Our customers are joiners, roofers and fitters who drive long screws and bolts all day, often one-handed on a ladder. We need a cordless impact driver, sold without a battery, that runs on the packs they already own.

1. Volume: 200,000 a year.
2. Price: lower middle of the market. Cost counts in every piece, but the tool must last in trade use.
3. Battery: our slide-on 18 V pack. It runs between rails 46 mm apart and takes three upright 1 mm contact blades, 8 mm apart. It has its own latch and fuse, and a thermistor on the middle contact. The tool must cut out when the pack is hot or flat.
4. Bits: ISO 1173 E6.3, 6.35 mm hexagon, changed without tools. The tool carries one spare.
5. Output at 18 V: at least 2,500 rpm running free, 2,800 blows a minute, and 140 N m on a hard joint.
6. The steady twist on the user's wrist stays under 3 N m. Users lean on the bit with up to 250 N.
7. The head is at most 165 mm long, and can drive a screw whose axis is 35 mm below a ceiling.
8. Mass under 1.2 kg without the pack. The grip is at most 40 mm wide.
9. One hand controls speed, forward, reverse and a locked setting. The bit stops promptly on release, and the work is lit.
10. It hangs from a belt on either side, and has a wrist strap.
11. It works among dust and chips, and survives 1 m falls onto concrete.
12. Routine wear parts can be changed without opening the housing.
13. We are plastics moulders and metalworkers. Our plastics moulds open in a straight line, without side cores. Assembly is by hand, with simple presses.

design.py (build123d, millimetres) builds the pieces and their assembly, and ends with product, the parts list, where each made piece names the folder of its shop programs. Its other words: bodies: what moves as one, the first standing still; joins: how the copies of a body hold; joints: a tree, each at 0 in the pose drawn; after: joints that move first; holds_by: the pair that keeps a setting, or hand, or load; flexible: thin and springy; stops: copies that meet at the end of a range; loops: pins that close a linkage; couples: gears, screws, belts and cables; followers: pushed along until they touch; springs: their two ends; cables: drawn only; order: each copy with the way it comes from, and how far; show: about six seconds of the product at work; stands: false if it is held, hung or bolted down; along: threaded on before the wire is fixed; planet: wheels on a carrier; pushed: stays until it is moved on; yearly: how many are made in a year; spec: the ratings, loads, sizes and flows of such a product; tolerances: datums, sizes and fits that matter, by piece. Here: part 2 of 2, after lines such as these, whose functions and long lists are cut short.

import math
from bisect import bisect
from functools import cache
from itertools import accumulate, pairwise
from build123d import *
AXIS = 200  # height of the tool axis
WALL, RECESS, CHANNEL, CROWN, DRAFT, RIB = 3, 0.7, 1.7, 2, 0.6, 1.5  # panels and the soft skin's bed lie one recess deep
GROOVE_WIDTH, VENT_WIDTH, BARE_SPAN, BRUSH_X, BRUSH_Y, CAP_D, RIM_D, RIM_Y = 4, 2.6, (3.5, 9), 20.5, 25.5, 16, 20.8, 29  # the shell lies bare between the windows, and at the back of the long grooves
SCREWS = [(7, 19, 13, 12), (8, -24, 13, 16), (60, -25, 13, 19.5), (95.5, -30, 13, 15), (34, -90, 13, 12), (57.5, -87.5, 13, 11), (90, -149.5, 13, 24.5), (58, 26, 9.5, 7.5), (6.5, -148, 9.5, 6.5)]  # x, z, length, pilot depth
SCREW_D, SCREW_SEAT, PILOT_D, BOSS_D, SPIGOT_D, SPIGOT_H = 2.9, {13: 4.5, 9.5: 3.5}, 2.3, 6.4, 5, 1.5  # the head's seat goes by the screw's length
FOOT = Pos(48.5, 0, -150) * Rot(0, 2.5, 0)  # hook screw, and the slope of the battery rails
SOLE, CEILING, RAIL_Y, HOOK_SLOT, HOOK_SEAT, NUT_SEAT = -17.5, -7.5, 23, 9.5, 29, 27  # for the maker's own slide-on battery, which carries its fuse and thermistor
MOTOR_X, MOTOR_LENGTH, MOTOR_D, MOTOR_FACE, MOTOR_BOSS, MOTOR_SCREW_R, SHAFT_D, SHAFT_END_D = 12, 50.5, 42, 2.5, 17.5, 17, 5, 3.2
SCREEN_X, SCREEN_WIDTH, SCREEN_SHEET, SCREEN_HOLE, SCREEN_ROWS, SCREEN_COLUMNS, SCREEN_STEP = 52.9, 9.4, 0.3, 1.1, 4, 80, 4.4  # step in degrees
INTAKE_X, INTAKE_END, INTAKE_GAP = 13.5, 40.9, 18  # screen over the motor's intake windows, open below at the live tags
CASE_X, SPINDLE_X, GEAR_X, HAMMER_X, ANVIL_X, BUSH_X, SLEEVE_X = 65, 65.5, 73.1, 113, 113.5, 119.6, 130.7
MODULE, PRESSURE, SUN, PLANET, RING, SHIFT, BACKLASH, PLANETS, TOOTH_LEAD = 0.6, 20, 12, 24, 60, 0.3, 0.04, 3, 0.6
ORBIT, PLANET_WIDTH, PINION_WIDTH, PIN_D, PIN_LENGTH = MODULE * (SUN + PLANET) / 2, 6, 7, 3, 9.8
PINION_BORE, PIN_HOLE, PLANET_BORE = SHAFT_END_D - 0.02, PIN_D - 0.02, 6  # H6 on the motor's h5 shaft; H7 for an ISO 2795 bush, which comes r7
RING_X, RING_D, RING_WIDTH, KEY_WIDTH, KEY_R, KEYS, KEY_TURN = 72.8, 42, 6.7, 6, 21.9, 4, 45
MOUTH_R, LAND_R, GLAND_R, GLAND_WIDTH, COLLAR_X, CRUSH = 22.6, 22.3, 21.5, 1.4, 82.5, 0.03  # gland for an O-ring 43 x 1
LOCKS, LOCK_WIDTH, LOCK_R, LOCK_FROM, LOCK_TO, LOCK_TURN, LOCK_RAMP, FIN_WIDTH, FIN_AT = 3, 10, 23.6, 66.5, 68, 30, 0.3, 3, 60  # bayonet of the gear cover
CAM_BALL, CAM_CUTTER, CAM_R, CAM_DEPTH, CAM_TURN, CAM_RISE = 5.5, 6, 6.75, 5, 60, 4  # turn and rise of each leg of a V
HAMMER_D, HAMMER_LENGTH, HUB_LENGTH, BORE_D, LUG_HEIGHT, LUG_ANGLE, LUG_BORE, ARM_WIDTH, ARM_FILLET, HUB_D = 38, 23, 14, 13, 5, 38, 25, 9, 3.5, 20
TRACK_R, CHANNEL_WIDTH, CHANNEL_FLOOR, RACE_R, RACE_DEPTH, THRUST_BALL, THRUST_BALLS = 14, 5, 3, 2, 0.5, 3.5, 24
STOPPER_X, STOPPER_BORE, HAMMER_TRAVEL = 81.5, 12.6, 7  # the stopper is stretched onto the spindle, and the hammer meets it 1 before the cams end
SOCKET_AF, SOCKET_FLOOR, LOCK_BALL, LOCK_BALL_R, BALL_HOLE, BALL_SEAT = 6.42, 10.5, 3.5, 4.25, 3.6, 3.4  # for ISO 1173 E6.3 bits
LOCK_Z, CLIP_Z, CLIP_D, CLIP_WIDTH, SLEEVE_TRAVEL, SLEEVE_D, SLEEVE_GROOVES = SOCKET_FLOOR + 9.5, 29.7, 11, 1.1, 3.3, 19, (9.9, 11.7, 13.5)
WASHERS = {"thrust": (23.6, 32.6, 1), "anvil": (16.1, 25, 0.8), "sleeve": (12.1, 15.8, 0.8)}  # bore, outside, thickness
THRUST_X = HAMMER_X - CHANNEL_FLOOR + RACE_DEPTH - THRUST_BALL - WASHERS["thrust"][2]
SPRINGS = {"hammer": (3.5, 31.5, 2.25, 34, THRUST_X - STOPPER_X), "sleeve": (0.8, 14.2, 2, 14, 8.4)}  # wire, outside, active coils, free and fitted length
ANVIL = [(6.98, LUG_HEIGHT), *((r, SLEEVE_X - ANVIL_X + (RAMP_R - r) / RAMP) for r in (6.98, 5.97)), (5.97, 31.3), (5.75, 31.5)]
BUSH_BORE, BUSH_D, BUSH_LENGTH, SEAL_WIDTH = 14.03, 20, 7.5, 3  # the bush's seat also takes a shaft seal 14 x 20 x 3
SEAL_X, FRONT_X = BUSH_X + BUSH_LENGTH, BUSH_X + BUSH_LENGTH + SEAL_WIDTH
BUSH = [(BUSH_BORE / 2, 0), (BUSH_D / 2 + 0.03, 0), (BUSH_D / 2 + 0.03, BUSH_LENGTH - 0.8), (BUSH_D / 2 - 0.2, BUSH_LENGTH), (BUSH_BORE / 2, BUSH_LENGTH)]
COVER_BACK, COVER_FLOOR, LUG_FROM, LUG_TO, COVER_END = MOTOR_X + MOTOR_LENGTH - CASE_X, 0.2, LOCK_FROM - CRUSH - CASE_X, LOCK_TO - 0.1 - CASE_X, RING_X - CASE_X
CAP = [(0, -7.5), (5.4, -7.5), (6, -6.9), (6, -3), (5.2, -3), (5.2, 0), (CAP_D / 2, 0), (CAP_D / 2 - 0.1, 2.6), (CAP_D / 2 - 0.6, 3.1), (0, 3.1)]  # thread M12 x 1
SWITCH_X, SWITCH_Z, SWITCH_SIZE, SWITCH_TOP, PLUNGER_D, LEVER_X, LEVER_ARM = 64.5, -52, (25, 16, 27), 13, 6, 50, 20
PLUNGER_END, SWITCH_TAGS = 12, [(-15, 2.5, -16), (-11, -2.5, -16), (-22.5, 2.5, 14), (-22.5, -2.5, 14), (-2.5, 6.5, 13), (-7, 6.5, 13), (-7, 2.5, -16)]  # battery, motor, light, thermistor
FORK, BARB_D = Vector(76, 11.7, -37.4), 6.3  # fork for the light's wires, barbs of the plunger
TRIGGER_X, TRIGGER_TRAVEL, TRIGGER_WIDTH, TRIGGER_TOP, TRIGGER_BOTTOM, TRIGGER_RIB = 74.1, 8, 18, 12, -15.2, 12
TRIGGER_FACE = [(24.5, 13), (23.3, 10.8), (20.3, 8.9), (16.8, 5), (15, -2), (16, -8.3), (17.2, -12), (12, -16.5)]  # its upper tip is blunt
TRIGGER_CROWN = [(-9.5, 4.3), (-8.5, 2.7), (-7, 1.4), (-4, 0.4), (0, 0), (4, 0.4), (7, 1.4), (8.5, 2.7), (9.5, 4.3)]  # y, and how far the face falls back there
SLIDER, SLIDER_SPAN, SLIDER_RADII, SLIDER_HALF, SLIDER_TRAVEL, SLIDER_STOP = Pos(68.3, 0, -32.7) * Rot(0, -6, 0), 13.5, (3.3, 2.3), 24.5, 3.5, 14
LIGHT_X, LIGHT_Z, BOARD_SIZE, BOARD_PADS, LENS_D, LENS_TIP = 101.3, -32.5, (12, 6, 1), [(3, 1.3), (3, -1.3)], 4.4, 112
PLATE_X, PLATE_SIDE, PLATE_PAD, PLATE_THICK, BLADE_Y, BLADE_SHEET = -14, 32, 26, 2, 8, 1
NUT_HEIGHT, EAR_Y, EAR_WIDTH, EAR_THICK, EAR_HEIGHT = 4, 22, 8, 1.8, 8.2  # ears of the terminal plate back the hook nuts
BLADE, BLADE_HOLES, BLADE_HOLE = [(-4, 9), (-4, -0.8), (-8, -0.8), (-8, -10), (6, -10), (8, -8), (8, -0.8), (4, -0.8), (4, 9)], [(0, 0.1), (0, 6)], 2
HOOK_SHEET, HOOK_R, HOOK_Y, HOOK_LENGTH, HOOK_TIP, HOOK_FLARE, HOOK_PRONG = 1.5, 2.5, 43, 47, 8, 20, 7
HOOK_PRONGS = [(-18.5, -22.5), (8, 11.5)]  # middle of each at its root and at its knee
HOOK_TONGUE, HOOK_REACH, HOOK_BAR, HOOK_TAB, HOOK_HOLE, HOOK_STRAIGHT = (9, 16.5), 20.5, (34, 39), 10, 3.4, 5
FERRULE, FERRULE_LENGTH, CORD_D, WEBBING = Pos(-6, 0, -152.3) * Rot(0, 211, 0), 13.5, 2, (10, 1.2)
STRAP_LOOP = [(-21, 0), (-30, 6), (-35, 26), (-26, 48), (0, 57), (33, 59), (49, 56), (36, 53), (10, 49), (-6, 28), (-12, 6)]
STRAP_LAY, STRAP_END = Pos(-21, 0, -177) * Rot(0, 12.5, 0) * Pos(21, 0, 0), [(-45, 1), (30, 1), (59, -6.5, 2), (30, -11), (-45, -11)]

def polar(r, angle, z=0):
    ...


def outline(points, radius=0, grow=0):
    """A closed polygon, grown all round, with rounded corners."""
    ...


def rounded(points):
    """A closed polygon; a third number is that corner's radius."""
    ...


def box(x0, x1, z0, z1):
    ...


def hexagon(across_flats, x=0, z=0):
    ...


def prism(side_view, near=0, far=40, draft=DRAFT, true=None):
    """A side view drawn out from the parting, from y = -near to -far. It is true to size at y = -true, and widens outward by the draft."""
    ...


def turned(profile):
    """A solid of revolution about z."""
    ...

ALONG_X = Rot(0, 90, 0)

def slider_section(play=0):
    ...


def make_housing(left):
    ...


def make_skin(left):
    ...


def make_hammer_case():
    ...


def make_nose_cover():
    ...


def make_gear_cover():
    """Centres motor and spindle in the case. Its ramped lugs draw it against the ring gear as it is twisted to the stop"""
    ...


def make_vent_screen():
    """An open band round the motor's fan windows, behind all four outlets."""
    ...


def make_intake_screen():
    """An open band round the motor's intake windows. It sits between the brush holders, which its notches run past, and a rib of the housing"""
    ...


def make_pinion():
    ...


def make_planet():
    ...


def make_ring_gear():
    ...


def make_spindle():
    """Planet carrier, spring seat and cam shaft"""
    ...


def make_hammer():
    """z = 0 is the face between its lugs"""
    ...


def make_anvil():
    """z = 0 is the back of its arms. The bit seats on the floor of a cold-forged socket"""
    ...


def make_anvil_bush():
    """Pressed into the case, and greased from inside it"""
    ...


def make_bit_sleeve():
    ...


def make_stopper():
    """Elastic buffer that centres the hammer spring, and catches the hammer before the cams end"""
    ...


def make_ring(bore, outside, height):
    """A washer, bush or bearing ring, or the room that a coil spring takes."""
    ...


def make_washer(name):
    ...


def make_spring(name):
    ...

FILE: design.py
def make_brush_cap():
    with BuildPart() as cap:
        add(turned(CAP))
        with BuildSketch(Plane.XY.offset(CAP[-1][1])):
            RectangleRounded(12, 8, 3)
        extrude(amount=0.6, taper=20)
        with BuildSketch(Plane.XY.offset(CAP[-1][1] - 1)):
            SlotOverall(10.5, 2)
        extrude(amount=2, mode=Mode.SUBTRACT)
    return cap.part

def behind_finger(depth):
    """All that lies so far behind the trigger's crowned face."""
    wires = []
    for y, fall in TRIGGER_CROWN:
        face = [Vector(x - depth - fall, y, z) for x, z in TRIGGER_FACE]
        wires.append(Wire([Edge.make_spline(face), *Wire.make_polygon([face[-1], (-5, y, face[-1].Z), (-5, y, face[0].Z), face[0]], close=False).edges()]))
    return Solid.make_loft(wires)


def trigger_block(wall):
    with BuildPart() as block:
        with BuildSketch(Plane.YZ):
            with Locations((0, (TRIGGER_TOP + TRIGGER_BOTTOM) / 2)):
                RectangleRounded(TRIGGER_WIDTH - 2 * wall, TRIGGER_TOP - TRIGGER_BOTTOM - 2 * wall, 3 - wall)
        extrude(amount=16.5 if wall else 30, taper=DRAFT)
        add(behind_finger(1.2 * wall), mode=Mode.INTERSECT)
    return block.part


def trigger_room():
    """Round the socket that the plunger's barbs bite into"""
    r, mouth = PLUNGER_D / 2 - 0.03, PLUNGER_END - 5
    return trigger_block(1.8) - ALONG_X * turned([(r, mouth), (4.5, mouth), (4.7, 20), (0, 20), (0, PLUNGER_END), (r, PLUNGER_END)])


def trigger_outside():
    with BuildPart() as trigger:
        add(trigger_block(0))
        with BuildSketch(Plane.YZ):  # rib that the reversing lever blocks
            with Locations((0, TRIGGER_TOP + 1.3)):
                Rectangle(1.6, 4.4)
        extrude(amount=TRIGGER_RIB, taper=DRAFT)
    return trigger.part


def make_trigger():
    with BuildPart() as trigger:
        add(trigger_outside())
        add(trigger_room(), mode=Mode.SUBTRACT)
    return trigger.part


def slider_pockets():
    """The middle one takes the reversing lever's pin"""
    spans = [(-SLIDER_HALF + 3, -2.8), (-1.3, 1.3), (2.8, SLIDER_HALF - 3)]
    return [Solid.extrude_taper(Pos(0, 0, -3.5) * outline(box(-1.3, SLIDER_SPAN, *span)), (0, 0, 4.5), 0.5) for span in spans]


def make_slider():
    with BuildPart() as slider:
        extrude(Plane.XZ * slider_section(), SLIDER_HALF, both=True)
        fillet([e for f in slider.faces().filter_by(Axis.Y) for e in f.edges()], 1.5)
        with Locations((-3.5, 0, 0)):  # stop tab
            Box(3, 2 * (SLIDER_STOP - SLIDER_TRAVEL), 2)
        add(slider_pockets(), mode=Mode.SUBTRACT)
    return slider.part


def make_lens():
    """z = 0 is its feet, which stand on the light board."""
    tip = LENS_TIP - LIGHT_X - BOARD_SIZE[2] - LENS_D / 2
    with BuildPart() as lens:
        with BuildSketch():
            Rectangle(*BOARD_SIZE[:2])
        extrude(amount=2.7)
        with BuildSketch():
            Rectangle(BOARD_SIZE[0] - 2.6, BOARD_SIZE[1])
        extrude(amount=1.5, mode=Mode.SUBTRACT)
        with BuildSketch(Plane.XZ):
            with BuildLine():
                dome = RadiusArc((0, tip + LENS_D / 2 - 0.1), (LENS_D / 2 - 0.1, tip), LENS_D / 2 - 0.1)
                Polyline(dome @ 1, (LENS_D / 2, 2.7), (0, 2.7), dome @ 0)
            make_face()
        revolve()
    return lens.part


def make_light_board():
    """Two LEDs and a resistor in series"""
    with BuildPart() as board:
        with BuildSketch():
            Rectangle(*BOARD_SIZE[:2])
            with Locations(BOARD_PADS):
                Circle(0.35, mode=Mode.SUBTRACT)
        extrude(amount=BOARD_SIZE[2])
    return board.part


def make_blade():
    with BuildPart() as blade:
        with BuildSketch():
            add(outline(BLADE, 0.6))
            with Locations(BLADE_HOLES):
                Circle(BLADE_HOLE / 2, mode=Mode.SUBTRACT)
        extrude(amount=BLADE_SHEET)
    return blade.part

BLADE_PLACES = [Pos(0, way * BLADE_Y + BLADE_SHEET / 2, 0) * Rot(90, 0, 0) for way in (1, -1, 0)]  # plus, minus, thermistor


def make_terminal_plate():
    """z = 0 rests on the foot's ceiling"""
    with BuildPart() as plate:
        with BuildSketch():
            RectangleRounded(PLATE_SIDE, PLATE_SIDE, 2)
            with Locations((-PLATE_X, 0)):
                Rectangle(EAR_WIDTH, 2 * EAR_Y)
        extrude(amount=PLATE_THICK)
        with BuildSketch(Plane.XY.offset(PLATE_THICK)):
            with Locations((-PLATE_X, 0)), GridLocations(0, 2 * EAR_Y - EAR_THICK, 1, 2):
                Rectangle(EAR_WIDTH, EAR_THICK)
        extrude(amount=EAR_HEIGHT - PLATE_THICK, taper=DRAFT)
        with BuildSketch():
            RectangleRounded(PLATE_PAD - 0.2, PLATE_PAD - 0.2, 1)
        extrude(amount=-1.8)
        with BuildSketch(Plane.XY.offset(PLATE_THICK)):
            RectangleRounded(PLATE_PAD - 4, PLATE_PAD - 4, 1)
            with GridLocations(0, 2 * BLADE_Y, 1, 2):
                Rectangle(12, 6.5, mode=Mode.SUBTRACT)
            Rectangle(12, 4, mode=Mode.SUBTRACT)
        extrude(amount=-1.8, mode=Mode.SUBTRACT)
        add([place * make_blade() for place in BLADE_PLACES], mode=Mode.SUBTRACT)
    return plate.part

def strip(points, width):
    """Bent sheet along a middle line (y, z)."""
    with BuildPart() as bent:
        with BuildSketch(Plane.YZ):
            with BuildLine():
                FilletPolyline(points, radius=HOOK_R + HOOK_SHEET / 2)
            trace(line_width=HOOK_SHEET)
        extrude(amount=width / 2, both=True)
    return bent.part


def prong(root, knee, levels):
    """A prong's outline: straight across its bends, and slanting between the middle two levels."""
    middle = list(zip((root, root, knee, knee), levels))
    return [(x - HOOK_PRONG / 2, v) for x, v in middle] + [(x + HOOK_PRONG / 2, v) for x, v in middle[::-1]]


def make_belt_hook():
    """Its origin is the hook screw's axis on the parting. Only the prongs show."""
    t, (inner, outer) = HOOK_SHEET, HOOK_TONGUE
    knee = Vector(HOOK_Y, HOOK_SLOT - HOOK_LENGTH)
    with BuildPart() as hook:
        add(strip([(HOOK_BAR[1], HOOK_SLOT), (HOOK_Y, HOOK_SLOT), knee, knee + polar(HOOK_TIP, HOOK_FLARE - 90)], 60))
        add([prism(prong(*middle, (15, HOOK_SLOT - HOOK_STRAIGHT, knee.Y + HOOK_STRAIGHT, knee.Y - 15)), -60, 0, 0) for middle in HOOK_PRONGS], mode=Mode.INTERSECT)
        with BuildSketch(Plane.XY.offset(HOOK_SLOT - t / 2)):
            add(outline(box(HOOK_PRONGS[0][0] - HOOK_PRONG / 2, outer, *HOOK_BAR)))
            add([outline(box(x, x + outer - inner, HOOK_REACH, HOOK_BAR[0])) for x in (-outer, inner)])
        extrude(amount=t)
        add(strip([(HOOK_BAR[0], HOOK_SLOT), (HOOK_SEAT + t / 2, HOOK_SLOT), (HOOK_SEAT + t / 2, 0)], HOOK_TAB))
        with Locations(Plane.XZ.offset(-HOOK_SEAT - t / 2)):
            Cylinder(HOOK_TAB / 2, t)
            Cylinder(HOOK_HOLE / 2, t, mode=Mode.SUBTRACT)
    return hook.part


# Bought parts


def make_motor():
    """Can with air windows, brush holders and two tags; its face has a centring boss and two M3 holes"""
    brush, wall, boss = BRUSH_X - MOTOR_X, MOTOR_LENGTH - MOTOR_FACE, MOTOR_LENGTH + 2.5
    with BuildPart() as can:
        add(turned([(2.55, -6.5), (7, -6.5), (7, -3), (13, -3), (13, 0), (MOTOR_D / 2, 0), (MOTOR_D / 2, MOTOR_LENGTH), (MOTOR_BOSS / 2, MOTOR_LENGTH), (MOTOR_BOSS / 2, boss), (2.55, boss),
                    (2.55, wall), (19, wall), (19, 38), (17, 38), (17, 2), (2.55, 2)]))
        for way in (1, -1):
            add(Pos(0, way * BRUSH_Y, brush) * Rot(90 * way, 0, 0) * turned([(6, 0), (CAP_D / 2 - 0.6, 0), (CAP_D / 2, 1), (CAP_D / 2, 10), (3, 10), (3, 19), (0, 19), (0, 8), (6, 8)]))
            add(Pos(0, way * BRUSH_Y, brush) * Rot(90 * way, 0, 0) * Solid.make_cylinder(6, 8), mode=Mode.SUBTRACT)
            add(Pos(MOTOR_D / 2 - 1, 4 * way - 0.4, brush - 2) * Solid.make_box(5, 0.8, 4))
        with Locations((0, 0, MOTOR_LENGTH)), PolarLocations(MOTOR_SCREW_R, 2):
            Hole(1.5, MOTOR_FACE + 1)
        with Locations((0, 0, wall - 3)), PolarLocations(19, 6, 30):
            Box(6, 15, 6, mode=Mode.SUBTRACT)
        with Locations((0, 0, brush)), PolarLocations(19, 4, 45):
            Box(8, 7, 10, mode=Mode.SUBTRACT)
    return can.part


def make_rotor():
    """Armature and fan. Its shaft steps down for the pinion, and stands out of the can behind, where the press backs it"""
    fan, pinion, end = MOTOR_LENGTH - MOTOR_FACE - 1.5, GEAR_X + PLANET_WIDTH - PINION_WIDTH - MOTOR_X, GEAR_X + PLANET_WIDTH - MOTOR_X
    with BuildPart() as rotor:
        add(turned([(0, -7), (SHAFT_D / 2, -7), (SHAFT_D / 2, 2.1), (6, 2.1), (6, 15), (15, 18), (15, 35), (4, 37), (4, fan - 1), (18, fan - 1), (18, fan), (4, fan), (4, fan + 1.4), (SHAFT_D / 2, fan + 1.4),
                    (SHAFT_D / 2, pinion), (SHAFT_END_D / 2, pinion), (SHAFT_END_D / 2, end - 0.6), (SHAFT_END_D / 2 - 0.2, end), (0, end)]))
        with Locations((0, 0, fan - 3)), PolarLocations(13, 12):
            Box(9.5, 1.2, 5)
    return rotor.part


def make_shaft_seal():
    """Its lip faces the grease"""
    outer, journal = BUSH_D / 2 + 0.04, ANVIL[0][0]
    return turned([(outer, 0), (outer, SEAL_WIDTH), (journal + 0.4, SEAL_WIDTH), (journal - 0.1, 0.9), (journal + 0.5, 0.4), (journal + 1.1, 2), (outer - 1, 2), (outer - 1, 0)])


def make_switch():
    """Its origin is where the plunger leaves it"""
    length, width, height = SWITCH_SIZE
    with BuildPart() as switch:
        add(Pos(-length, -width / 2, SWITCH_TOP - height) * Solid.make_box(*SWITCH_SIZE))
        with Locations(SWITCH_TAGS):
            Box(3, 0.8, 5)
        add([Rot(0, -90, 0) * Solid.make_cylinder(PLUNGER_D / 2 + 0.05, 6 + TRIGGER_TRAVEL), Pos(LEVER_X - SWITCH_X, 0, SWITCH_TOP - 4) * Solid.make_cylinder(1.55, 4)], mode=Mode.SUBTRACT)
    return switch.part


def make_plunger():
    """z = 0 lies at the trigger's back"""
    r, back = PLUNGER_D / 2, SWITCH_X - 6 - TRIGGER_X
    barbs = [p for z in (PLUNGER_END - 4, PLUNGER_END - 2) for p in ((r - 0.3, z), (BARB_D / 2, z), (r - 0.3, z + 1.5))]
    return turned([(0, back), (r, back), (r, PLUNGER_END - 5.5), (r - 0.3, PLUNGER_END - 5.5), *barbs, (r - 0.3, PLUNGER_END), (0, PLUNGER_END)])


def make_lever():
    with BuildPart() as lever:
        with BuildSketch(Plane.XY.offset(0.1)):
            add(outline(box(0, TRIGGER_X - 0.3 - LEVER_X, -1.5, 1.5)))
            Circle(2.5)
        extrude(amount=2.4)
        add([Pos(0, 0, -4) * Solid.make_cylinder(1.5, 5), Pos(LEVER_ARM, 0, 2) * Solid.make_cylinder(1.2, 4)])
    return lever.part


def make_screw(d, length, point, head=5.5):
    """Pan head with a cross recess."""
    with BuildPart() as screw:
        add(turned([(0, -length), (d / 2 - 0.45 * point, -length), (d / 2, point - length), (d / 2, 0), (head / 2, 0), (head / 2, 1.4), (1.8, 2.4), (0, 2.4)]))
        with Locations((0, 0, 2.4)), PolarLocations(0, 2, 0, 180):
            Box(3, 0.7, 2.4, mode=Mode.SUBTRACT)
    return screw.part


def make_nut():
    with BuildPart() as nut:
        extrude(outline(hexagon(5.5)).rotate(Axis.Z, 30), 2.4, (0, 0, 1))
        add(turned([(0, 2.4), (2.6, 2.4), (2.2, NUT_HEIGHT), (0, NUT_HEIGHT)]))
        Hole(1.5)
    return nut.part


def make_strap():
    """Cord loop round the lug's post, sewn to a webbing loop."""
    x, z = SCREWS[-1][:2]
    ends = [(FERRULE * Pos(1.15 * way, 0, 1)).position for way in (1, -1)]
    path = Edge.make_spline([ends[0], *(Vector(x + u, 0, z + v) for u, v in ((-11, 0.8), (-6, 3.3), (0, 4), (2.8, 2.8), (4, 0), (2.8, -2.8), (0, -3.95), (-5, -2.7), (-9.5, -2.2))), ends[1]])
    loop = Wire([Edge.make_spline([Vector(p) for p in STRAP_LOOP], periodic=True)])
    band = Solid.extrude(Face(loop.offset_2d(WEBBING[1] / 2), [loop.offset_2d(-WEBBING[1] / 2)]), (0, 0, -WEBBING[0]))
    with BuildPart() as strap:
        add(FERRULE * Solid.make_cylinder(2.5, FERRULE_LENGTH + 1))
        add(Solid.sweep(Face(Wire.make_circle(CORD_D / 2, Plane(path @ 0, z_dir=path % 0))), path))
        add(Solid.make_loft([FERRULE * Pos(0, 0, FERRULE_LENGTH + 0.5) * Wire.make_ellipse(2.3, 2), Pos(-17, 0, -171) * Rot(0, 205, 0) * Wire.make_ellipse(3, 1.8), Pos(-22, 0, -183) * Rot(0, 205, 0) * Wire.make_ellipse(4.5, 1.4)]))
        add(STRAP_LAY * (band & prism(rounded(STRAP_END), -70, 10, 0)))
    return strap.part


TOOL = Pos(0, 0, AXIS)


def on_axis(x, turn=0):
    return TOOL * Pos(x, 0, 0) * ALONG_X * Rot(0, 0, turn)


def at(place, x=0, y=0, z=0):
    return list((place * Pos(x, y, z)).position)


ARMS = 90 + LUG_ANGLE + 3  # the anvil's arms lie just ahead of the hammer's lugs
SWITCH, LIGHT, PLATE = TOOL * Pos(SWITCH_X, 0, SWITCH_Z), TOOL * Pos(LIGHT_X, 0, LIGHT_Z) * ALONG_X * Rot(0, 0, 90), TOOL * FOOT * Pos(PLATE_X, 0, CEILING + 1.8)
ORBITS = [on_axis(0, 360 / PLANETS * k) * Pos(ORBIT, 0, 0) for k in range(PLANETS)]
SLEEVE_WASHER_X = ANVIL_X + CLIP_Z - WASHERS["sleeve"][2]

if __name__ == "__main__":
    planet, pin, cap, nut, blade = make_planet(), turned([(0, 0), (1.2, 0), (PIN_D / 2, 0.3), (PIN_D / 2, PIN_LENGTH - 0.3), (1.2, PIN_LENGTH), (0, PIN_LENGTH)]), make_brush_cap(), make_nut(), make_blade()
    cam_ball, thrust_ball, lock_ball = (Solid.make_sphere(d / 2) for d in (CAM_BALL, THRUST_BALL, LOCK_BALL))
    screw, short_screw, motor_screw = make_screw(SCREW_D, 13, 2.3), make_screw(SCREW_D, 9.5, 2.3), make_screw(3, 6, 0.4, 5.6)
    assembly = Compound(children=[
        TOOL * make_housing(True),  # Left housing-1
        TOOL * make_housing(False),  # Right housing-1
        TOOL * make_skin(True),  # Left skin-1
        TOOL * make_skin(False),  # Right skin-1
        *[TOOL * Pos(x, -SCREW_SEAT[length], z) * Rot(90, 0, 0) * screw for x, z, length, _ in SCREWS[:-2]],  # Housing screw
        *[TOOL * Pos(x, -SCREW_SEAT[length], z) * Rot(90, 0, 0) * short_screw for x, z, length, _ in SCREWS[-2:]],  # Short screw
        on_axis(MOTOR_X) * make_motor(),  # Motor-1
        on_axis(MOTOR_X) * make_rotor(),  # Motor rotor-1
        *[TOOL * Pos(BRUSH_X, -way * BRUSH_Y, 0) * Rot(90 * way, 0, 0) * cap for way in (1, -1)],  # Brush cap
        on_axis(SCREEN_X) * make_vent_screen(),  # Vent screen-1
        on_axis(INTAKE_X) * make_intake_screen(),  # Intake screen-1
        *[on_axis(CASE_X + COVER_FLOOR) * Pos(way * MOTOR_SCREW_R, 0, 0) * motor_screw for way in (1, -1)],  # Motor screw
        on_axis(GEAR_X + PLANET_WIDTH - PINION_WIDTH) * make_pinion(),  # Pinion-1
        TOOL * make_hammer_case(),  # Hammer case-1
        TOOL * make_nose_cover(),  # Nose cover-1
        on_axis(CASE_X) * make_gear_cover(),  # Gear cover-1
        on_axis(RING_X - GLAND_WIDTH / 2) * Solid.make_torus(GLAND_R + 0.5, 0.5),  # Case seal-1
        on_axis(RING_X) * make_ring_gear(),  # Ring gear-1
        *[place * Pos(0, 0, GEAR_X) * Rot(0, 0, 180 / PLANET) * planet for place in ORBITS],  # Planet
        *[place * Pos(0, 0, GEAR_X) * make_ring(PIN_D + 0.03, PLANET_BORE + 0.02, PLANET_WIDTH) for place in ORBITS],  # Planet bush
        *[place * Pos(0, 0, GEAR_X - 1.8) * pin for place in ORBITS],  # Planet pin
        on_axis(SPINDLE_X) * make_spindle(),  # Spindle-1
        on_axis(SPINDLE_X) * make_ring(15, 17.9, 5),  # Spindle bearing inner-1
        on_axis(SPINDLE_X) * make_ring(18, 24, 5),  # Spindle bearing outer-1
        on_axis(STOPPER_X) * make_stopper(),  # Stopper-1
        on_axis(STOPPER_X) * make_spring("hammer"),  # Hammer spring-1
        on_axis(THRUST_X) * make_washer("thrust"),  # Thrust washer-1
        *[on_axis(THRUST_X + 1 + THRUST_BALL / 2, 360 / THRUST_BALLS * k) * Pos(TRACK_R, 0, 0) * thrust_ball for k in range(THRUST_BALLS)],  # Thrust ball
        on_axis(HAMMER_X) * make_hammer(),  # Hammer-1
        *[on_axis(HAMMER_X - CAM_DEPTH, apex) * Pos(CAM_R, 0, 0) * cam_ball for apex in (0, 180)],  # Cam ball
        on_axis(ANVIL_X, ARMS) * make_anvil(),  # Anvil-1
        on_axis(ANVIL_X + LUG_HEIGHT) * make_washer("anvil"),  # Anvil washer-1
        on_axis(BUSH_X) * make_anvil_bush(),  # Anvil bush-1
        on_axis(SEAL_X) * make_shaft_seal(),  # Front seal-1
        *[on_axis(ANVIL_X + LOCK_Z, ARMS) * Pos(0, way * LOCK_BALL_R, 0) * lock_ball for way in (1, -1)],  # Lock ball
        on_axis(SLEEVE_X) * make_bit_sleeve(),  # Bit sleeve-1
        on_axis(SLEEVE_WASHER_X - SPRINGS["sleeve"][4]) * make_spring("sleeve"),  # Sleeve spring-1
        on_axis(SLEEVE_WASHER_X) * make_washer("sleeve"),  # Sleeve washer-1
        on_axis(ANVIL_X + CLIP_Z + 0.5) * Solid.make_torus(CLIP_D / 2 + 0.5, 0.5, major_angle=335),  # Retaining ring-1
        SWITCH * make_switch(),  # Switch-1
        TOOL * Pos(TRIGGER_X, 0, SWITCH_Z) * ALONG_X * make_plunger(),  # Switch plunger-1
        SWITCH * Pos(LEVER_X - SWITCH_X, 0, SWITCH_TOP) * make_lever(),  # Switch lever-1
        TOOL * Pos(TRIGGER_X, 0, SWITCH_Z) * make_trigger(),  # Trigger-1
        TOOL * SLIDER * make_slider(),  # Direction slider-1
        LIGHT * make_light_board(),  # Light board-1
        LIGHT * Pos(0, 0, BOARD_SIZE[2]) * make_lens(),  # Lens-1
        PLATE * make_terminal_plate(),  # Terminal plate-1
        *[PLATE * place * blade for place in BLADE_PLACES],  # Blade
        *[TOOL * FOOT * Pos(0, way * NUT_SEAT, 0) * Rot(90 * way, 0, 0) * Rot(0, 0, 30) * nut for way in (1, -1)],  # Hook nut
        TOOL * FOOT * make_belt_hook(),  # Belt hook-1
        TOOL * FOOT * Pos(0, HOOK_SEAT + HOOK_SHEET, 0) * Rot(-90, 0, 0) * make_screw(3, 8, 0.4, 5.6),  # Hook screw-1
        TOOL * make_strap(),  # Strap-1
        TOOL * FERRULE * make_ring(5, 5.6, FERRULE_LENGTH),  # Strap ferrule-1
    ])

X, Y, Z, BACK, RIGHT, CENTRE = [1, 0, 0], [0, 1, 0], [0, 0, 1], [-1, 0, 0], [0, -1, 0], [HAMMER_X, 0, AXIS]
STEEL, NYLON = "case-hardening steel 16MnCr5", "PA6-GF30"
MOTOR, STRAP = "DC motor 18 V 300 W 16800 rpm, two poles, with ball bearings, fan and carbon brushes", "wrist strap with cord loop and ferrule"
SWITCH_UNIT = "power tool trigger switch 18 V 25 A with return spring, speed control, brake, detented reversing lever, and cut-off for a hot or flat battery"
THRUST = [f"Thrust ball-{k + 1}" for k in range(THRUST_BALLS)]
CAM_LEAD, RUN_UP = CAM_RISE * 360 / CAM_TURN, 2160
BLOW = [(76, 38, 0.3), (168, 45, 0.4), (200, 0, 0.1)]  # the hammer lifts, passes over the arms, strikes: spindle's turn, turn on each V, seconds


def made(name, material, finish, **more):
    return {name: {"folder": name.lower().replace(" ", "_"), "material": material, "finish": finish, **more}}


def put(names, way, travel, **more):
    return {"put": [n if n[0] == "@" or n[-1].isdigit() else n + "-1" for n in ([names] if isinstance(names, str) else names)], **({"from": list(way), "travel": travel} if way else {}), **more}


def half_steps(side, way, nut):
    return [put(f"{side} housing", None, 0), put(f"{side} skin", way, 40), put(nut, [-v for v in way], 30)]  # the skin is moulded on


def wire(d, colour, *points):
    ways = [list((Vector(points[min(k + 1, len(points) - 1)]) - Vector(points[max(k - 1, 0)])).normalized()) for k in range(len(points))]
    return {"d": d, "finish": f"{colour} plastic", "through": [["frame", p, way] for p, way in zip(points, ways)]}


def outward(place):
    return (Vector(at(place, 1)) - Vector(at(place))).normalized()


product = {
    "name": "Cordless impact driver, 18 V", "yearly": 200000, "stands": False,
    "pieces": {
        **made("Left housing", NYLON, "#2c4654 plastic"), **made("Right housing", NYLON, "#2c4654 plastic"),
        **made("Left skin", "TPE", "#262628 plastic"), **made("Right skin", "TPE", "#262628 plastic"),
        **made("Nose cover", "rubber NBR", "#2a2a2c plastic"), **made("Hammer case", "aluminium A380", "aluminium"), **made("Gear cover", NYLON, "black plastic"),

        **made("Vent screen", "stainless steel 304", "blackened steel"), **made("Intake screen", "stainless steel 304", "blackened steel"), **made("Brush cap", "bakelite", "#262628 plastic", threads=[{"male": True, "d": 12, "pitch": 1, "from": [0, 0, CAP[3][1]], "to": [0, 0, CAP[0][1]]}]),
        **made("Pinion", STEEL, "steel"), **made("Planet", STEEL, "steel"), **made("Ring gear", STEEL, "steel"), **made("Spindle", STEEL, "steel"), **made("Hammer", STEEL, "steel"),
        **made("Anvil", STEEL, "blackened steel"), **made("Bit sleeve", STEEL, "#7a766c steel"), **made("Stopper", "TPU", "black plastic"), **made("Anvil bush", "phosphor bronze", "bronze"),
        **made("Sleeve spring", "spring steel", "steel"), **made("Hammer spring", "spring steel", "steel"),
        **made("Thrust washer", "tool steel O1", "steel"), **made("Anvil washer", "spring steel", "steel"), **made("Sleeve washer", "spring steel", "blackened steel"),
        **made("Trigger", "PC-ABS", "#c0281e plastic"), **made("Direction slider", "PC-ABS", "#c0281e plastic"), **made("Lens", "PC", "clear"), **made("Light board", "FR4", "green"),
        **made("Terminal plate", "PA6-GF30 V0", "black plastic"), **made("Blade", "brass C260", "nickel"), **made("Belt hook", "spring steel", "#8f8b7c steel"),
        "Housing screw": {"bought": "TAPPING 2.9x13", "finish": "blackened steel"}, "Short screw": {"bought": "TAPPING 2.9x9.5", "finish": "blackened steel"},

        "Motor screw": {"bought": "ISO7045 M3x6"}, "Hook screw": {"bought": "ISO7045 M3x8"}, "Hook nut": {"bought": "ISO10511 M3"},
        "Planet pin": {"bought": "hardened and ground needle roller DIN 5402 3x9.8", "finish": "steel", "material": "bearing steel 100Cr6", "grams": 0.5},
        "Planet bush": {"bought": "oil-filled sintered bush ISO 2795 3x6x6", "finish": "bronze", "material": "sintered bronze", "grams": 0.8},
        "Motor": {"bought": MOTOR, "finish": "#0c0c0d paint", "material": "steel", "grams": 170, "threads": [
            *({"male": False, "d": 12, "pitch": 1, "from": [0, way * BRUSH_Y, BRUSH_X - MOTOR_X], "to": [0, way * (BRUSH_Y - 8), BRUSH_X - MOTOR_X]} for way in (1, -1)),
            *({"male": False, "d": 3, "pitch": 0.5, "from": [way * MOTOR_SCREW_R, 0, MOTOR_LENGTH], "to": [way * MOTOR_SCREW_R, 0, MOTOR_LENGTH - MOTOR_FACE]} for way in (1, -1))]},
        "Motor rotor": {"bought": MOTOR, "finish": "copper", "material": "steel", "grams": 115},
        "Spindle bearing inner": {"bought": "BEARING 6802"}, "Spindle bearing outer": {"bought": "BEARING 6802"},
        "Case seal": {"bought": "ORING 43x1", "material": "rubber NBR"}, "Front seal": {"bought": "radial shaft seal 14x20x3", "finish": "black rubber", "material": "rubber NBR", "grams": 1},
        "Cam ball": {"bought": "BALL 5.5"}, "Thrust ball": {"bought": "BALL 3.5"}, "Lock ball": {"bought": "BALL 3.5"},
        "Retaining ring": {"bought": "round wire snap ring DIN 7993 A12", "finish": "blackened steel", "material": "spring steel", "grams": 0.2, "flexible": True},
        "Switch": {"bought": SWITCH_UNIT, "finish": "black plastic", "material": "PA6", "grams": 30},
        "Switch plunger": {"bought": SWITCH_UNIT, "finish": "zinc steel", "material": "steel", "grams": 6}, "Switch lever": {"bought": SWITCH_UNIT, "finish": "white plastic", "material": "PA6", "grams": 1},
        "Strap": {"bought": STRAP, "finish": "#1c1c1e fabric", "material": "fabric", "grams": 4}, "Strap ferrule": {"bought": STRAP, "finish": "chrome", "material": "steel"}},
    "bodies": {
        "frame": ["Left housing-1"], "rotor": ["Motor rotor-1", "Pinion-1"],
        "spindle": ["Spindle-1", "Spindle bearing inner-1", "Stopper-1", "Hammer spring-1", *(f"Planet pin-{k + 1}" for k in range(PLANETS))],
        **{f"planet {k + 1}": [f"Planet-{k + 1}", f"Planet bush-{k + 1}"] for k in range(PLANETS)}, "cam balls": ["Cam ball-1", "Cam ball-2"],
        "hammer": ["Hammer-1", "Thrust washer-1", *THRUST],  # the balls roll, and the washer turns with the spring
        "anvil": ["Anvil-1", "Anvil washer-1", "Lock ball-1", "Lock ball-2", "Sleeve spring-1", "Sleeve washer-1", "Retaining ring-1"],  # the balls move outward when the sleeve is pulled
        "sleeve": ["Bit sleeve-1"], "trigger": ["Trigger-1", "Switch plunger-1"], "slider": ["Direction slider-1"], "lever": ["Switch lever-1"]},
    "joins": [
        *([f"{side} skin-1", f"{side} housing-1", "overmould"] for side in ("Left", "Right")),
        *(["Terminal plate-1", f"Blade-{k}", "overmould"] for k in (1, 2, 3)), *([f"Planet pin-{k + 1}", "Spindle-1", "press"] for k in range(PLANETS)),
        *([f"Planet bush-{k + 1}", f"Planet-{k + 1}", "press"] for k in range(PLANETS)),
        ["Pinion-1", "Motor rotor-1", "press"], ["Spindle bearing outer-1", "Gear cover-1", "press"], ["Stopper-1", "Spindle-1", "press"],
        ["Anvil bush-1", "Hammer case-1", "press"], ["Front seal-1", "Hammer case-1", "press"],
        ["Trigger-1", "Switch plunger-1", "press"], ["Hook nut-1", "Left housing-1", "press"], ["Hook nut-2", "Right housing-1", "press"],
        ["Nose cover-1", "Hammer case-1", "snap"], ["Retaining ring-1", "Anvil-1", "snap"]],
    "joints": [
        {"name": "motor", "type": "hinge", "on": "frame", "moves": "rotor", "at": CENTRE, "axis": X},
        {"name": "spindle", "type": "hinge", "on": "frame", "moves": "spindle", "at": CENTRE, "axis": X},
        *({"name": f"planet {k + 1}", "type": "hinge", "on": "spindle", "moves": f"planet {k + 1}", "at": at(place, z=GEAR_X), "axis": X} for k, place in enumerate(ORBITS)),
        {"name": "cam", "type": "screw", "on": "spindle", "moves": "cam balls", "at": CENTRE, "axis": X, "pitch": CAM_LEAD, "range": [-CAM_TURN, 0]},  # in reverse the balls climb the Vs' other legs
        {"name": "hammer", "type": "screw", "on": "cam balls", "moves": "hammer", "at": CENTRE, "axis": X, "pitch": CAM_LEAD, "range": [-CAM_TURN, 0]},  # it lifts as far in reverse
        {"name": "anvil", "type": "hinge", "on": "frame", "moves": "anvil", "at": CENTRE, "axis": X},
        {"name": "sleeve", "type": "slide", "on": "anvil", "moves": "sleeve", "at": [SLEEVE_X, 0, AXIS], "axis": X, "range": [0, SLEEVE_TRAVEL]},  # it can also be spun on the anvil
        {"name": "trigger", "type": "slide", "on": "frame", "moves": "trigger", "at": at(SWITCH), "axis": BACK, "range": [0, TRIGGER_TRAVEL], "after": {"direction": SLIDER_TRAVEL}},  # the slider frees it at either end
        {"name": "direction", "type": "slide", "on": "frame", "moves": "slider", "at": at(TOOL * SLIDER), "axis": Y, "range": [-SLIDER_TRAVEL, SLIDER_TRAVEL], "holds_by": ["Switch lever-1", "Switch-1"]},  # the switch's detent
        {"name": "lever", "type": "hinge", "on": "frame", "moves": "lever", "at": at(SWITCH, LEVER_X - SWITCH_X, 0, SWITCH_TOP), "axis": Z, "range": [-10.5, 10.5]}],
    "loops": [{"between": ["slider", "lever"], "type": "slot", "at": at(SWITCH, LEVER_X + LEVER_ARM - SWITCH_X, 0, SWITCH_TOP + 5), "axis": Z, "along": X}],
    "stops": [
        {"joint": "sleeve", "at": 0, "between": ["Bit sleeve-1", "Anvil-1"]}, {"joint": "sleeve", "at": SLEEVE_TRAVEL, "between": ["Bit sleeve-1", "Sleeve washer-1"]},
        {"joint": "trigger", "at": 0, "between": ["Trigger-1", "Left housing-1"]}, {"joint": "trigger", "at": TRIGGER_TRAVEL, "between": ["Trigger-1", "Left housing-1"]},
        {"joint": "direction", "at": SLIDER_TRAVEL, "between": ["Direction slider-1", "Left housing-1"]}, {"joint": "direction", "at": -SLIDER_TRAVEL, "between": ["Direction slider-1", "Right housing-1"]}],
    "couples": [
        {"follows": "spindle", "drive": "motor", "ratio": SUN / (SUN + RING), "between": ["Planet-1", "Pinion-1"], "planet": True},
        *({"follows": f"planet {k + 1}", "drive": "motor", "ratio": -SUN / PLANET * RING / (SUN + RING), "between": [f"Planet-{k + 1}", "Pinion-1"], "planet": True} for k in range(PLANETS))],
    "followers": [{"joint": "anvil", "between": ["Anvil-1", "Hammer-1"], "pushed": True}],
    "springs": [
        {"copy": "Hammer spring-1", "from": ["spindle", [STOPPER_X, 0, AXIS]], "to": ["hammer", [THRUST_X, 0, AXIS]]},
        {"copy": "Sleeve spring-1", "from": ["sleeve", [SLEEVE_WASHER_X - SPRINGS["sleeve"][4], 0, AXIS]], "to": ["anvil", [SLEEVE_WASHER_X, 0, AXIS]]}],
    "cables": [
        *(wire(2.4, colour, at(PLATE, 0, way * BLADE_Y, BLADE_HOLES[1][1]), at(TOOL, 38, 3 * way, -125), at(TOOL, 46, 2 * way, -90), at(SWITCH, *tag[:2], tag[2] - 2))
          for colour, way, tag in zip(("red", "black"), (1, -1), SWITCH_TAGS[:2])),
        wire(0.9, "yellow", at(PLATE, 0, 0, BLADE[0][1]), at(TOOL, 42, 0, -125), at(TOOL, 50, 0, -90), at(SWITCH, *SWITCH_TAGS[6][:2], SWITCH_TAGS[6][2] - 2)),
        *(wire(2.4, colour, at(SWITCH, *tag[:2], tag[2] + 2), at(TOOL, 34, 3 * way, -30), at(TOOL, BRUSH_X, 4 * way, -MOTOR_D / 2 - 3)) for colour, way, tag in zip(("blue", "white"), (1, -1), SWITCH_TAGS[2:4])),
        *(wire(0.9, colour, at(SWITCH, *tag[:2], tag[2] + 1.5), at(TOOL, 66.5, 10, FORK.Z + rise), at(TOOL, FORK.X, FORK.Y, FORK.Z + rise), at(TOOL, 88, 8 + 2 * rise, -36.2),
               at(TOOL, 96, 3 + 2 * rise, -35.6), at(TOOL, 99.5, 3 + pad[1] / 2, -34.5), at(LIGHT, *pad))
          for colour, tag, pad, rise in zip(("red", "black"), SWITCH_TAGS[4:6], BOARD_PADS, (0.45, -0.45)))],
    "order": [  # the case is packed with grease before it is shut, and the wires are soldered before the right half goes on
        {"group": "hammer", "steps": [put("Hammer", None, 0), put(THRUST[::2], BACK, 25), put(THRUST[1::2], BACK, 25), put("Thrust washer", BACK, 25)]},
        *({"group": f"planet {k + 1}", "steps": [put(f"Planet-{k + 1}", None, 0), put(f"Planet bush-{k + 1}", X, 8)]} for k in range(PLANETS)),  # the bush is pressed in on a pin that sizes its bore to 3.03
        {"group": "spindle", "steps": [
            put("Spindle", None, 0), *(put(f"@planet {k + 1}", outward(place), 20) for k, place in enumerate(ORBITS)), put([f"Planet pin-{k + 1}" for k in range(PLANETS)], BACK, 20),
            put("Stopper", X, 45), put("Hammer spring", X, 45), put("@hammer", X, 35),
            *(put(f"Cam ball-{k + 1}", None, 0, path=[[0.4, 0, 1.3 * way], [1.4, 0, 2.1 * way], [20, 0, 0]], aside={name: [-HAMMER_TRAVEL, 0, 0] for name in ["Hammer-1", "Thrust washer-1", *THRUST]})
              for k, way in enumerate((-1, 1)))]},
        {"group": "cover", "steps": [put("Gear cover", None, 0), put(["Spindle bearing inner", "Spindle bearing outer"], X, 10)]},  # the bearing is pressed home by its outer ring
        {"group": "motor", "steps": [
            put(["Motor", "Motor rotor"], None, 0), put("Pinion", X, 12), put("Intake screen", X, 55), put("Vent screen", X, 30), put("@cover", X, 25), put(["Motor screw-1", "Motor screw-2"], X, 20), put("Case seal", X, 10)]},
        {"group": "drive", "steps": [
            put("Hammer case", None, 0), put("Anvil bush", BACK, 70), put("Front seal", X, 6), put("Anvil washer", BACK, 60), put("Anvil", BACK, 85), put("@spindle", BACK, 60), put("Ring gear", BACK, 20),
            put("@motor", BACK, 25, turn={"at": CENTRE, "axis": X, "angle": LOCK_TURN}), *(put(f"Lock ball-{k + 1}", outward(on_axis(0, ARMS + 90 * way)), 6) for k, way in enumerate((1, -1))),
            put("Bit sleeve", X, 20), put("Sleeve spring", X, 15), put("Sleeve washer", X, 6), put("Retaining ring", X, 5)]},
        {"group": "switch", "steps": [put(["Switch", "Switch plunger", "Switch lever"], None, 0), put("Trigger", X, 15), put("Direction slider", Z, 8)]},
        {"group": "terminals", "steps": [put(["Blade-1", "Blade-2", "Blade-3"], None, 0), put("Terminal plate", Z, 12)]},  # the plate is moulded round the blades
        {"group": "light", "steps": [put("Light board", None, 0), put("Lens", X, 5)]},
        {"group": "right half", "steps": half_steps("Right", RIGHT, "Hook nut-2")},
        *half_steps("Left", Y, "Hook nut-1"), put("@drive", RIGHT, 60), put("@switch", RIGHT, 60), put("@light", RIGHT, 20), put("@terminals", RIGHT, 40), put(["Strap", "Strap ferrule"], RIGHT, 70),
        put("@right half", RIGHT, 50), put([f"Housing screw-{k + 1}" for k in range(7)] + ["Short screw-1", "Short screw-2"], RIGHT, 45), put("Brush cap-1", RIGHT, 12), put("Brush cap-2", Y, 12),
        put("Nose cover", X, 55), put("Belt hook", Y, 15), put("Hook screw", Y, 15)],
    "show": [
        {"move": {"sleeve": SLEEVE_TRAVEL}, "seconds": 0.4}, {"move": {"sleeve": 0}, "seconds": 0.3}, {"move": {"direction": SLIDER_TRAVEL}, "seconds": 0.4},
        {"move": {"trigger": TRIGGER_TRAVEL}, "light": True, "seconds": 0.4}, {"move": {"motor": RUN_UP}, "seconds": 1.5, "steady": True},
        *({"move": {"motor": RUN_UP + (BLOW[-1][0] * k + turn) * (SUN + RING) / SUN, "cam": -lift, "hammer": -lift}, "seconds": seconds, "steady": True} for k in range(4) for turn, lift, seconds in BLOW)],
    "tolerances": {"Anvil bush": {"features": [{"at": [BUSH[1][0], 0, BUSH_LENGTH / 2], "size": "h7"}]}},
    "spec": {
        "volts": 18, "watts": 300, "grams": 1000,
        "work": [{"drive": "motor", "by": "motor", "out": "spindle", "travel": 60, "newtons": 2000, "rated": 680}],  # the motor's stall torque must lift the hammer over the arms
        "loads": [{"joint": "anvil", "newton_metres": 160}, {"on": "Anvil-1", "newtons": 300, "way": BACK}, {"joint": "trigger", "newtons": 100}, {"joint": "direction", "newtons": 80},
                  {"joint": "sleeve", "newtons": 60}, {"on": "Belt hook-1", "newtons": 50, "way": Y, "at": at(TOOL * FOOT, HOOK_PRONGS[1][1], HOOK_Y, HOOK_SLOT - HOOK_LENGTH)}]}}
